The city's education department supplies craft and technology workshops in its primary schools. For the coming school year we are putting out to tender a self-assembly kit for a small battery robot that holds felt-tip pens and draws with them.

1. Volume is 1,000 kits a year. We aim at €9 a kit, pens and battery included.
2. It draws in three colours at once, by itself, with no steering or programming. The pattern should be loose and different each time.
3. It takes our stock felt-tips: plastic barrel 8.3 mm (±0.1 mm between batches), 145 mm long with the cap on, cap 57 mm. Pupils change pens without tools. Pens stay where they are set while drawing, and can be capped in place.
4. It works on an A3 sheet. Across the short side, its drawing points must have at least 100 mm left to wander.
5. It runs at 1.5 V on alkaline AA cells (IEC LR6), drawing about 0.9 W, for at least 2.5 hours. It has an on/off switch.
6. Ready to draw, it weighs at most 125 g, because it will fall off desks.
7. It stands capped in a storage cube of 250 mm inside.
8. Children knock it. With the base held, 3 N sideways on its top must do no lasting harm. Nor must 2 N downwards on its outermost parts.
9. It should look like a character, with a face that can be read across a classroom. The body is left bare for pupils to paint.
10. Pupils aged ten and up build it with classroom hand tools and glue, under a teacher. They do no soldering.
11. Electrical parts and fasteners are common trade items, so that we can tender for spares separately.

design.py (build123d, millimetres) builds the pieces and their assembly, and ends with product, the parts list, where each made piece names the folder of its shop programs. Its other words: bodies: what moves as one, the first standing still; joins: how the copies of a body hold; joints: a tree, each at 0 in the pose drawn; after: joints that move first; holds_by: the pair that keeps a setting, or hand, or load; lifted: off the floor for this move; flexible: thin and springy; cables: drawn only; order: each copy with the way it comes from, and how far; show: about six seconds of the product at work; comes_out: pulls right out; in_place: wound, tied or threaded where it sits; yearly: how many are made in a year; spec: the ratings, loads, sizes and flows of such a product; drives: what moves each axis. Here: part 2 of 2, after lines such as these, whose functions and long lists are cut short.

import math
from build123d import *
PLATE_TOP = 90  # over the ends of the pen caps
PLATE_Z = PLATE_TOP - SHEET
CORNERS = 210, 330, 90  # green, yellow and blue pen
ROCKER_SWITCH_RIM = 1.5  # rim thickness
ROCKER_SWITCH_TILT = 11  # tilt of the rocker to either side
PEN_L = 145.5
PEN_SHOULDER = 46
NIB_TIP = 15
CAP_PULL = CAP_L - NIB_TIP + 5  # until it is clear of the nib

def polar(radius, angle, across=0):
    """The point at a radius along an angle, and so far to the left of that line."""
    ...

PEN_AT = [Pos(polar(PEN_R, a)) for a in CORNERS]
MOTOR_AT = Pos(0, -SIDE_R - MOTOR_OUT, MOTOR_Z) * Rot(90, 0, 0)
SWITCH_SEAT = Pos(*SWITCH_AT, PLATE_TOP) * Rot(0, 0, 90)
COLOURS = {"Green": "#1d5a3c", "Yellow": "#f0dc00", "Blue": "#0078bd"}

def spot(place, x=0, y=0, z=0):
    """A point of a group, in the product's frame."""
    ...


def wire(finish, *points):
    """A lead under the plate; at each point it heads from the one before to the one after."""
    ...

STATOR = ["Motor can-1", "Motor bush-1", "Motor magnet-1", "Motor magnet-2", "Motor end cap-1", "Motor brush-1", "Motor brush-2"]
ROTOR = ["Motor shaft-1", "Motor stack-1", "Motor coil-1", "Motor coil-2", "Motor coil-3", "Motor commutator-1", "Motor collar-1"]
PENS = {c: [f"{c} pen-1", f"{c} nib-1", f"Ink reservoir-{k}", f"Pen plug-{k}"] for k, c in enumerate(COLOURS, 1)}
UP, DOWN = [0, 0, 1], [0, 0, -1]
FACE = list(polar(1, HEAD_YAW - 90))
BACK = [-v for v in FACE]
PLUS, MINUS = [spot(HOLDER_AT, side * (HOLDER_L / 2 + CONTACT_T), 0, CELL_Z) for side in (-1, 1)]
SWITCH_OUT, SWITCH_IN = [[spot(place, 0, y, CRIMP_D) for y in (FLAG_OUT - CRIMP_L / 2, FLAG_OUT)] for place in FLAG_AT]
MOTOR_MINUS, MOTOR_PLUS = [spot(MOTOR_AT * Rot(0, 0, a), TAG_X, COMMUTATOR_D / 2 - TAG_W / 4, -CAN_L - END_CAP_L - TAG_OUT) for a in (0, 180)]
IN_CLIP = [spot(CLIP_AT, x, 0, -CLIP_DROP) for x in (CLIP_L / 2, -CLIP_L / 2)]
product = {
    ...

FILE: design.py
    "joins": [
        *[[f"Claw-{k}", "Plate-1", "glue"] for k in (1, 2, 3)],
        ["Weight-1", "Motor shaft-1", "press"],
        ["Switch housing-1", "Plate-1", "snap"],
        *[[f"Flag receptacle-{k}", "Switch housing-1", "press"] for k in (1, 2)],
        ["Cell-1", "Battery holder tray-1", "snap"],
        ["Plus contact-1", "Battery holder tray-1", "crimp"],  # riveted through the end wall by the holder's maker
        # The strap is pulled tight on its own ratchet, not knotted
        ["Cable tie-1", "Motor can-1", "tie"],
        ["Cable tie-1", "Plate-1", "tie"],
        # These are self-adhesive and only pressed on
        ["Motor tape-1", "Plate-1", "glue"],
        ["Motor can-1", "Motor tape-1", "glue"],
        ["Holder pad-1", "Plate-1", "glue"],
        ["Battery holder tray-1", "Holder pad-1", "glue"],
        ["Wire clip-1", "Plate-1", "glue"],
    ],
    "joints": [
        {"name": "motor", "type": "hinge", "on": "frame", "moves": "rotor", "at": spot(MOTOR_AT), "axis": [0, -1, 0]},
        {"name": "switch", "type": "hinge", "on": "frame", "moves": "rocker", "at": spot(SWITCH_SEAT, z=ROCKER_SWITCH_RIM / 2), "axis": [-1, 0, 0], "range": [0, 2 * ROCKER_SWITCH_TILT], "holds_by": ["Switch rocker-1", "Switch housing-1"]},
        # Pens and caps can also be twisted about their axes
        *[{"name": f"{c.lower()} pen", "type": "slide", "on": "frame", "moves": f"{c.lower()} pen", "at": spot(place, z=PLATE_TOP), "axis": UP, "range": [PLATE_Z - PEN_L - 1, PLATE_TOP - NIB_TIP + 1], "after": {f"{c.lower()} cap": CAP_PULL}, "comes_out": True, "lifted": True, "holds_by": [f"{c} pen-1", "Plate-1"]} for c, place in zip(COLOURS, PEN_AT)],
        *[{"name": f"{c.lower()} cap", "type": "slide", "on": f"{c.lower()} pen", "moves": f"{c.lower()} cap", "at": spot(place, z=PEN_SHOULDER), "axis": DOWN, "range": [0, CAP_PULL], "comes_out": True, "lifted": True, "holds_by": [f"{c} cap-1", f"{c} pen-1"]} for c, place in zip(COLOURS, PEN_AT)],
    ],
    # On one cell, behind its own resistance, the motor turns the weight at 5,500 rpm: 11 g mm give 3.7 N against 1.2 N of weight.
    "drives": [{"joint": "motor", "by": ["Motor can-1", "Motor shaft-1"], "rated": 0.0005, "peak": 0.0015, "speed": 33000}],
    # One rail: 1.5 V from the AA cell, 0.6 A running and 1.5 A at stall, through the 3 A rocker switch, which is also the stop.
    # The holder's red lead goes to the switch, a red link from there to the motor, and the holder's black lead to the motor.
    # The kit comes with both motor tags soldered and both receptacles crimped; these go on either tab. No driver, brake or sensor.
    "cables": [
        wire("red pvc", PLUS, (-32, -10.5, 78), (-36, -7.5, 78), (-40.5, -4, 77.5), (-46, -4, 77), (-49.5, -8.5, 76), (-47, -12.5, 75), *SWITCH_IN[::-1]),
        wire("red pvc", *SWITCH_OUT, (-28.5, -19.5, 76), (-24, -21, 78), (-19, -20, 79), (-15, -17, 78.5), (-11, -15, 78), MOTOR_PLUS),
        wire("black pvc", MINUS, (32.5, 10.5, 78), (36.5, 6.5, 80), (36, 1, 82.5), (32, -4, 84.5), *IN_CLIP, (16, -13, 84), (11, -14, 82), MOTOR_MINUS),
    ],
    "order": [
        {"put": ["Plate-1"]},
        *[{"put": [f"Claw-{k}"], "from": list(polar(1, a)), "travel": 15} for k, a in enumerate(CORNERS, 1)],
        {"put": ["Switch housing-1", "Switch rocker-1"], "from": UP, "travel": 25},
        {"group": "shaker", "steps": [{"put": [*STATOR, *ROTOR]}, {"put": ["Weight-1"], "from": [0, -1, 0], "travel": 12}]},
        {"put": ["Motor tape-1"], "from": DOWN, "travel": 10},
        {"put": ["@shaker"], "from": DOWN, "travel": 40},
        {"put": ["Cable tie-1"], "in_place": "tied"},
        # Two more of the head's screws and nuts clamp both covers to the plate
        {"put": ["Upper cover-1"], "from": UP, "travel": 20},
        {"put": ["Head screw-2", "Head screw-3"], "from": UP, "travel": 15},
        {"put": ["Lower cover-1"], "from": DOWN, "travel": 50},
        {"put": ["Lock nut-2", "Lock nut-3"], "from": DOWN, "travel": 12},
        {"put": ["Holder pad-1"], "from": DOWN, "travel": 20},
        {"put": ["Battery holder tray-1", "Plus contact-1", "Minus contact spring-1"], "from": DOWN, "travel": 25},
        {"put": ["Foot screw-1"], "from": DOWN, "travel": 30},
        {"put": ["Flag receptacle-1", "Flag receptacle-2"], "from": DOWN, "travel": 10},
        {"put": ["Wire clip-1"], "from": DOWN, "travel": 20},
        # The head lies face down, and washer, eye and nut go on from above; the nut is tightened to 0.1 N m.
        {"group": "head", "steps": [
            {"put": ["Head-1"]},
            {"put": ["Head screw-1"], "from": FACE, "travel": 15},
            *[{"put": [copy], "from": BACK, "travel": 12} for copy in ("Large washer-1", "Neck spring-1", "Lock nut-1")],
        ]},
        {"put": ["@head"], "from": UP, "travel": 15},  # turned down by its foot on the end of the foot screw, as its nut
        *[{"put": copies, "from": UP, "travel": 80} for copies in PENS.values()],
        {"put": [f"{c} cap-1" for c in COLOURS], "from": DOWN, "travel": 45},
        {"put": ["Cell-1"], "from": DOWN, "travel": 20},
    ],
    "show": [
        {"move": {f"{c.lower()} cap": CAP_PULL for c in COLOURS}, "seconds": 1},
        {"move": {f"{c.lower()} pen": -NIB_TIP for c in COLOURS}, "seconds": 0.8},
        {"move": {"switch": 2 * ROCKER_SWITCH_TILT}, "seconds": 0.4},
        {"move": {"motor": 3600}, "seconds": 4, "steady": True},
        {"move": {"switch": 0}, "seconds": 0.4},
    ],
    "spec": {"grams": 119, "size": [210, None, 230], "volts": 1.5, "watts": 0.9, "run_hours": 2.5,
             # The shaking force, a knock on the head at 1.5 m/s, and the push on a claw that tips the robot.
             "loads": [{"on": "Weight-1", "newtons": 3.7, "way": DOWN}, {"on": "Head-1", "newtons": 3, "way": BACK}, {"on": "Claw-1", "newtons": 2, "way": DOWN}]},
}
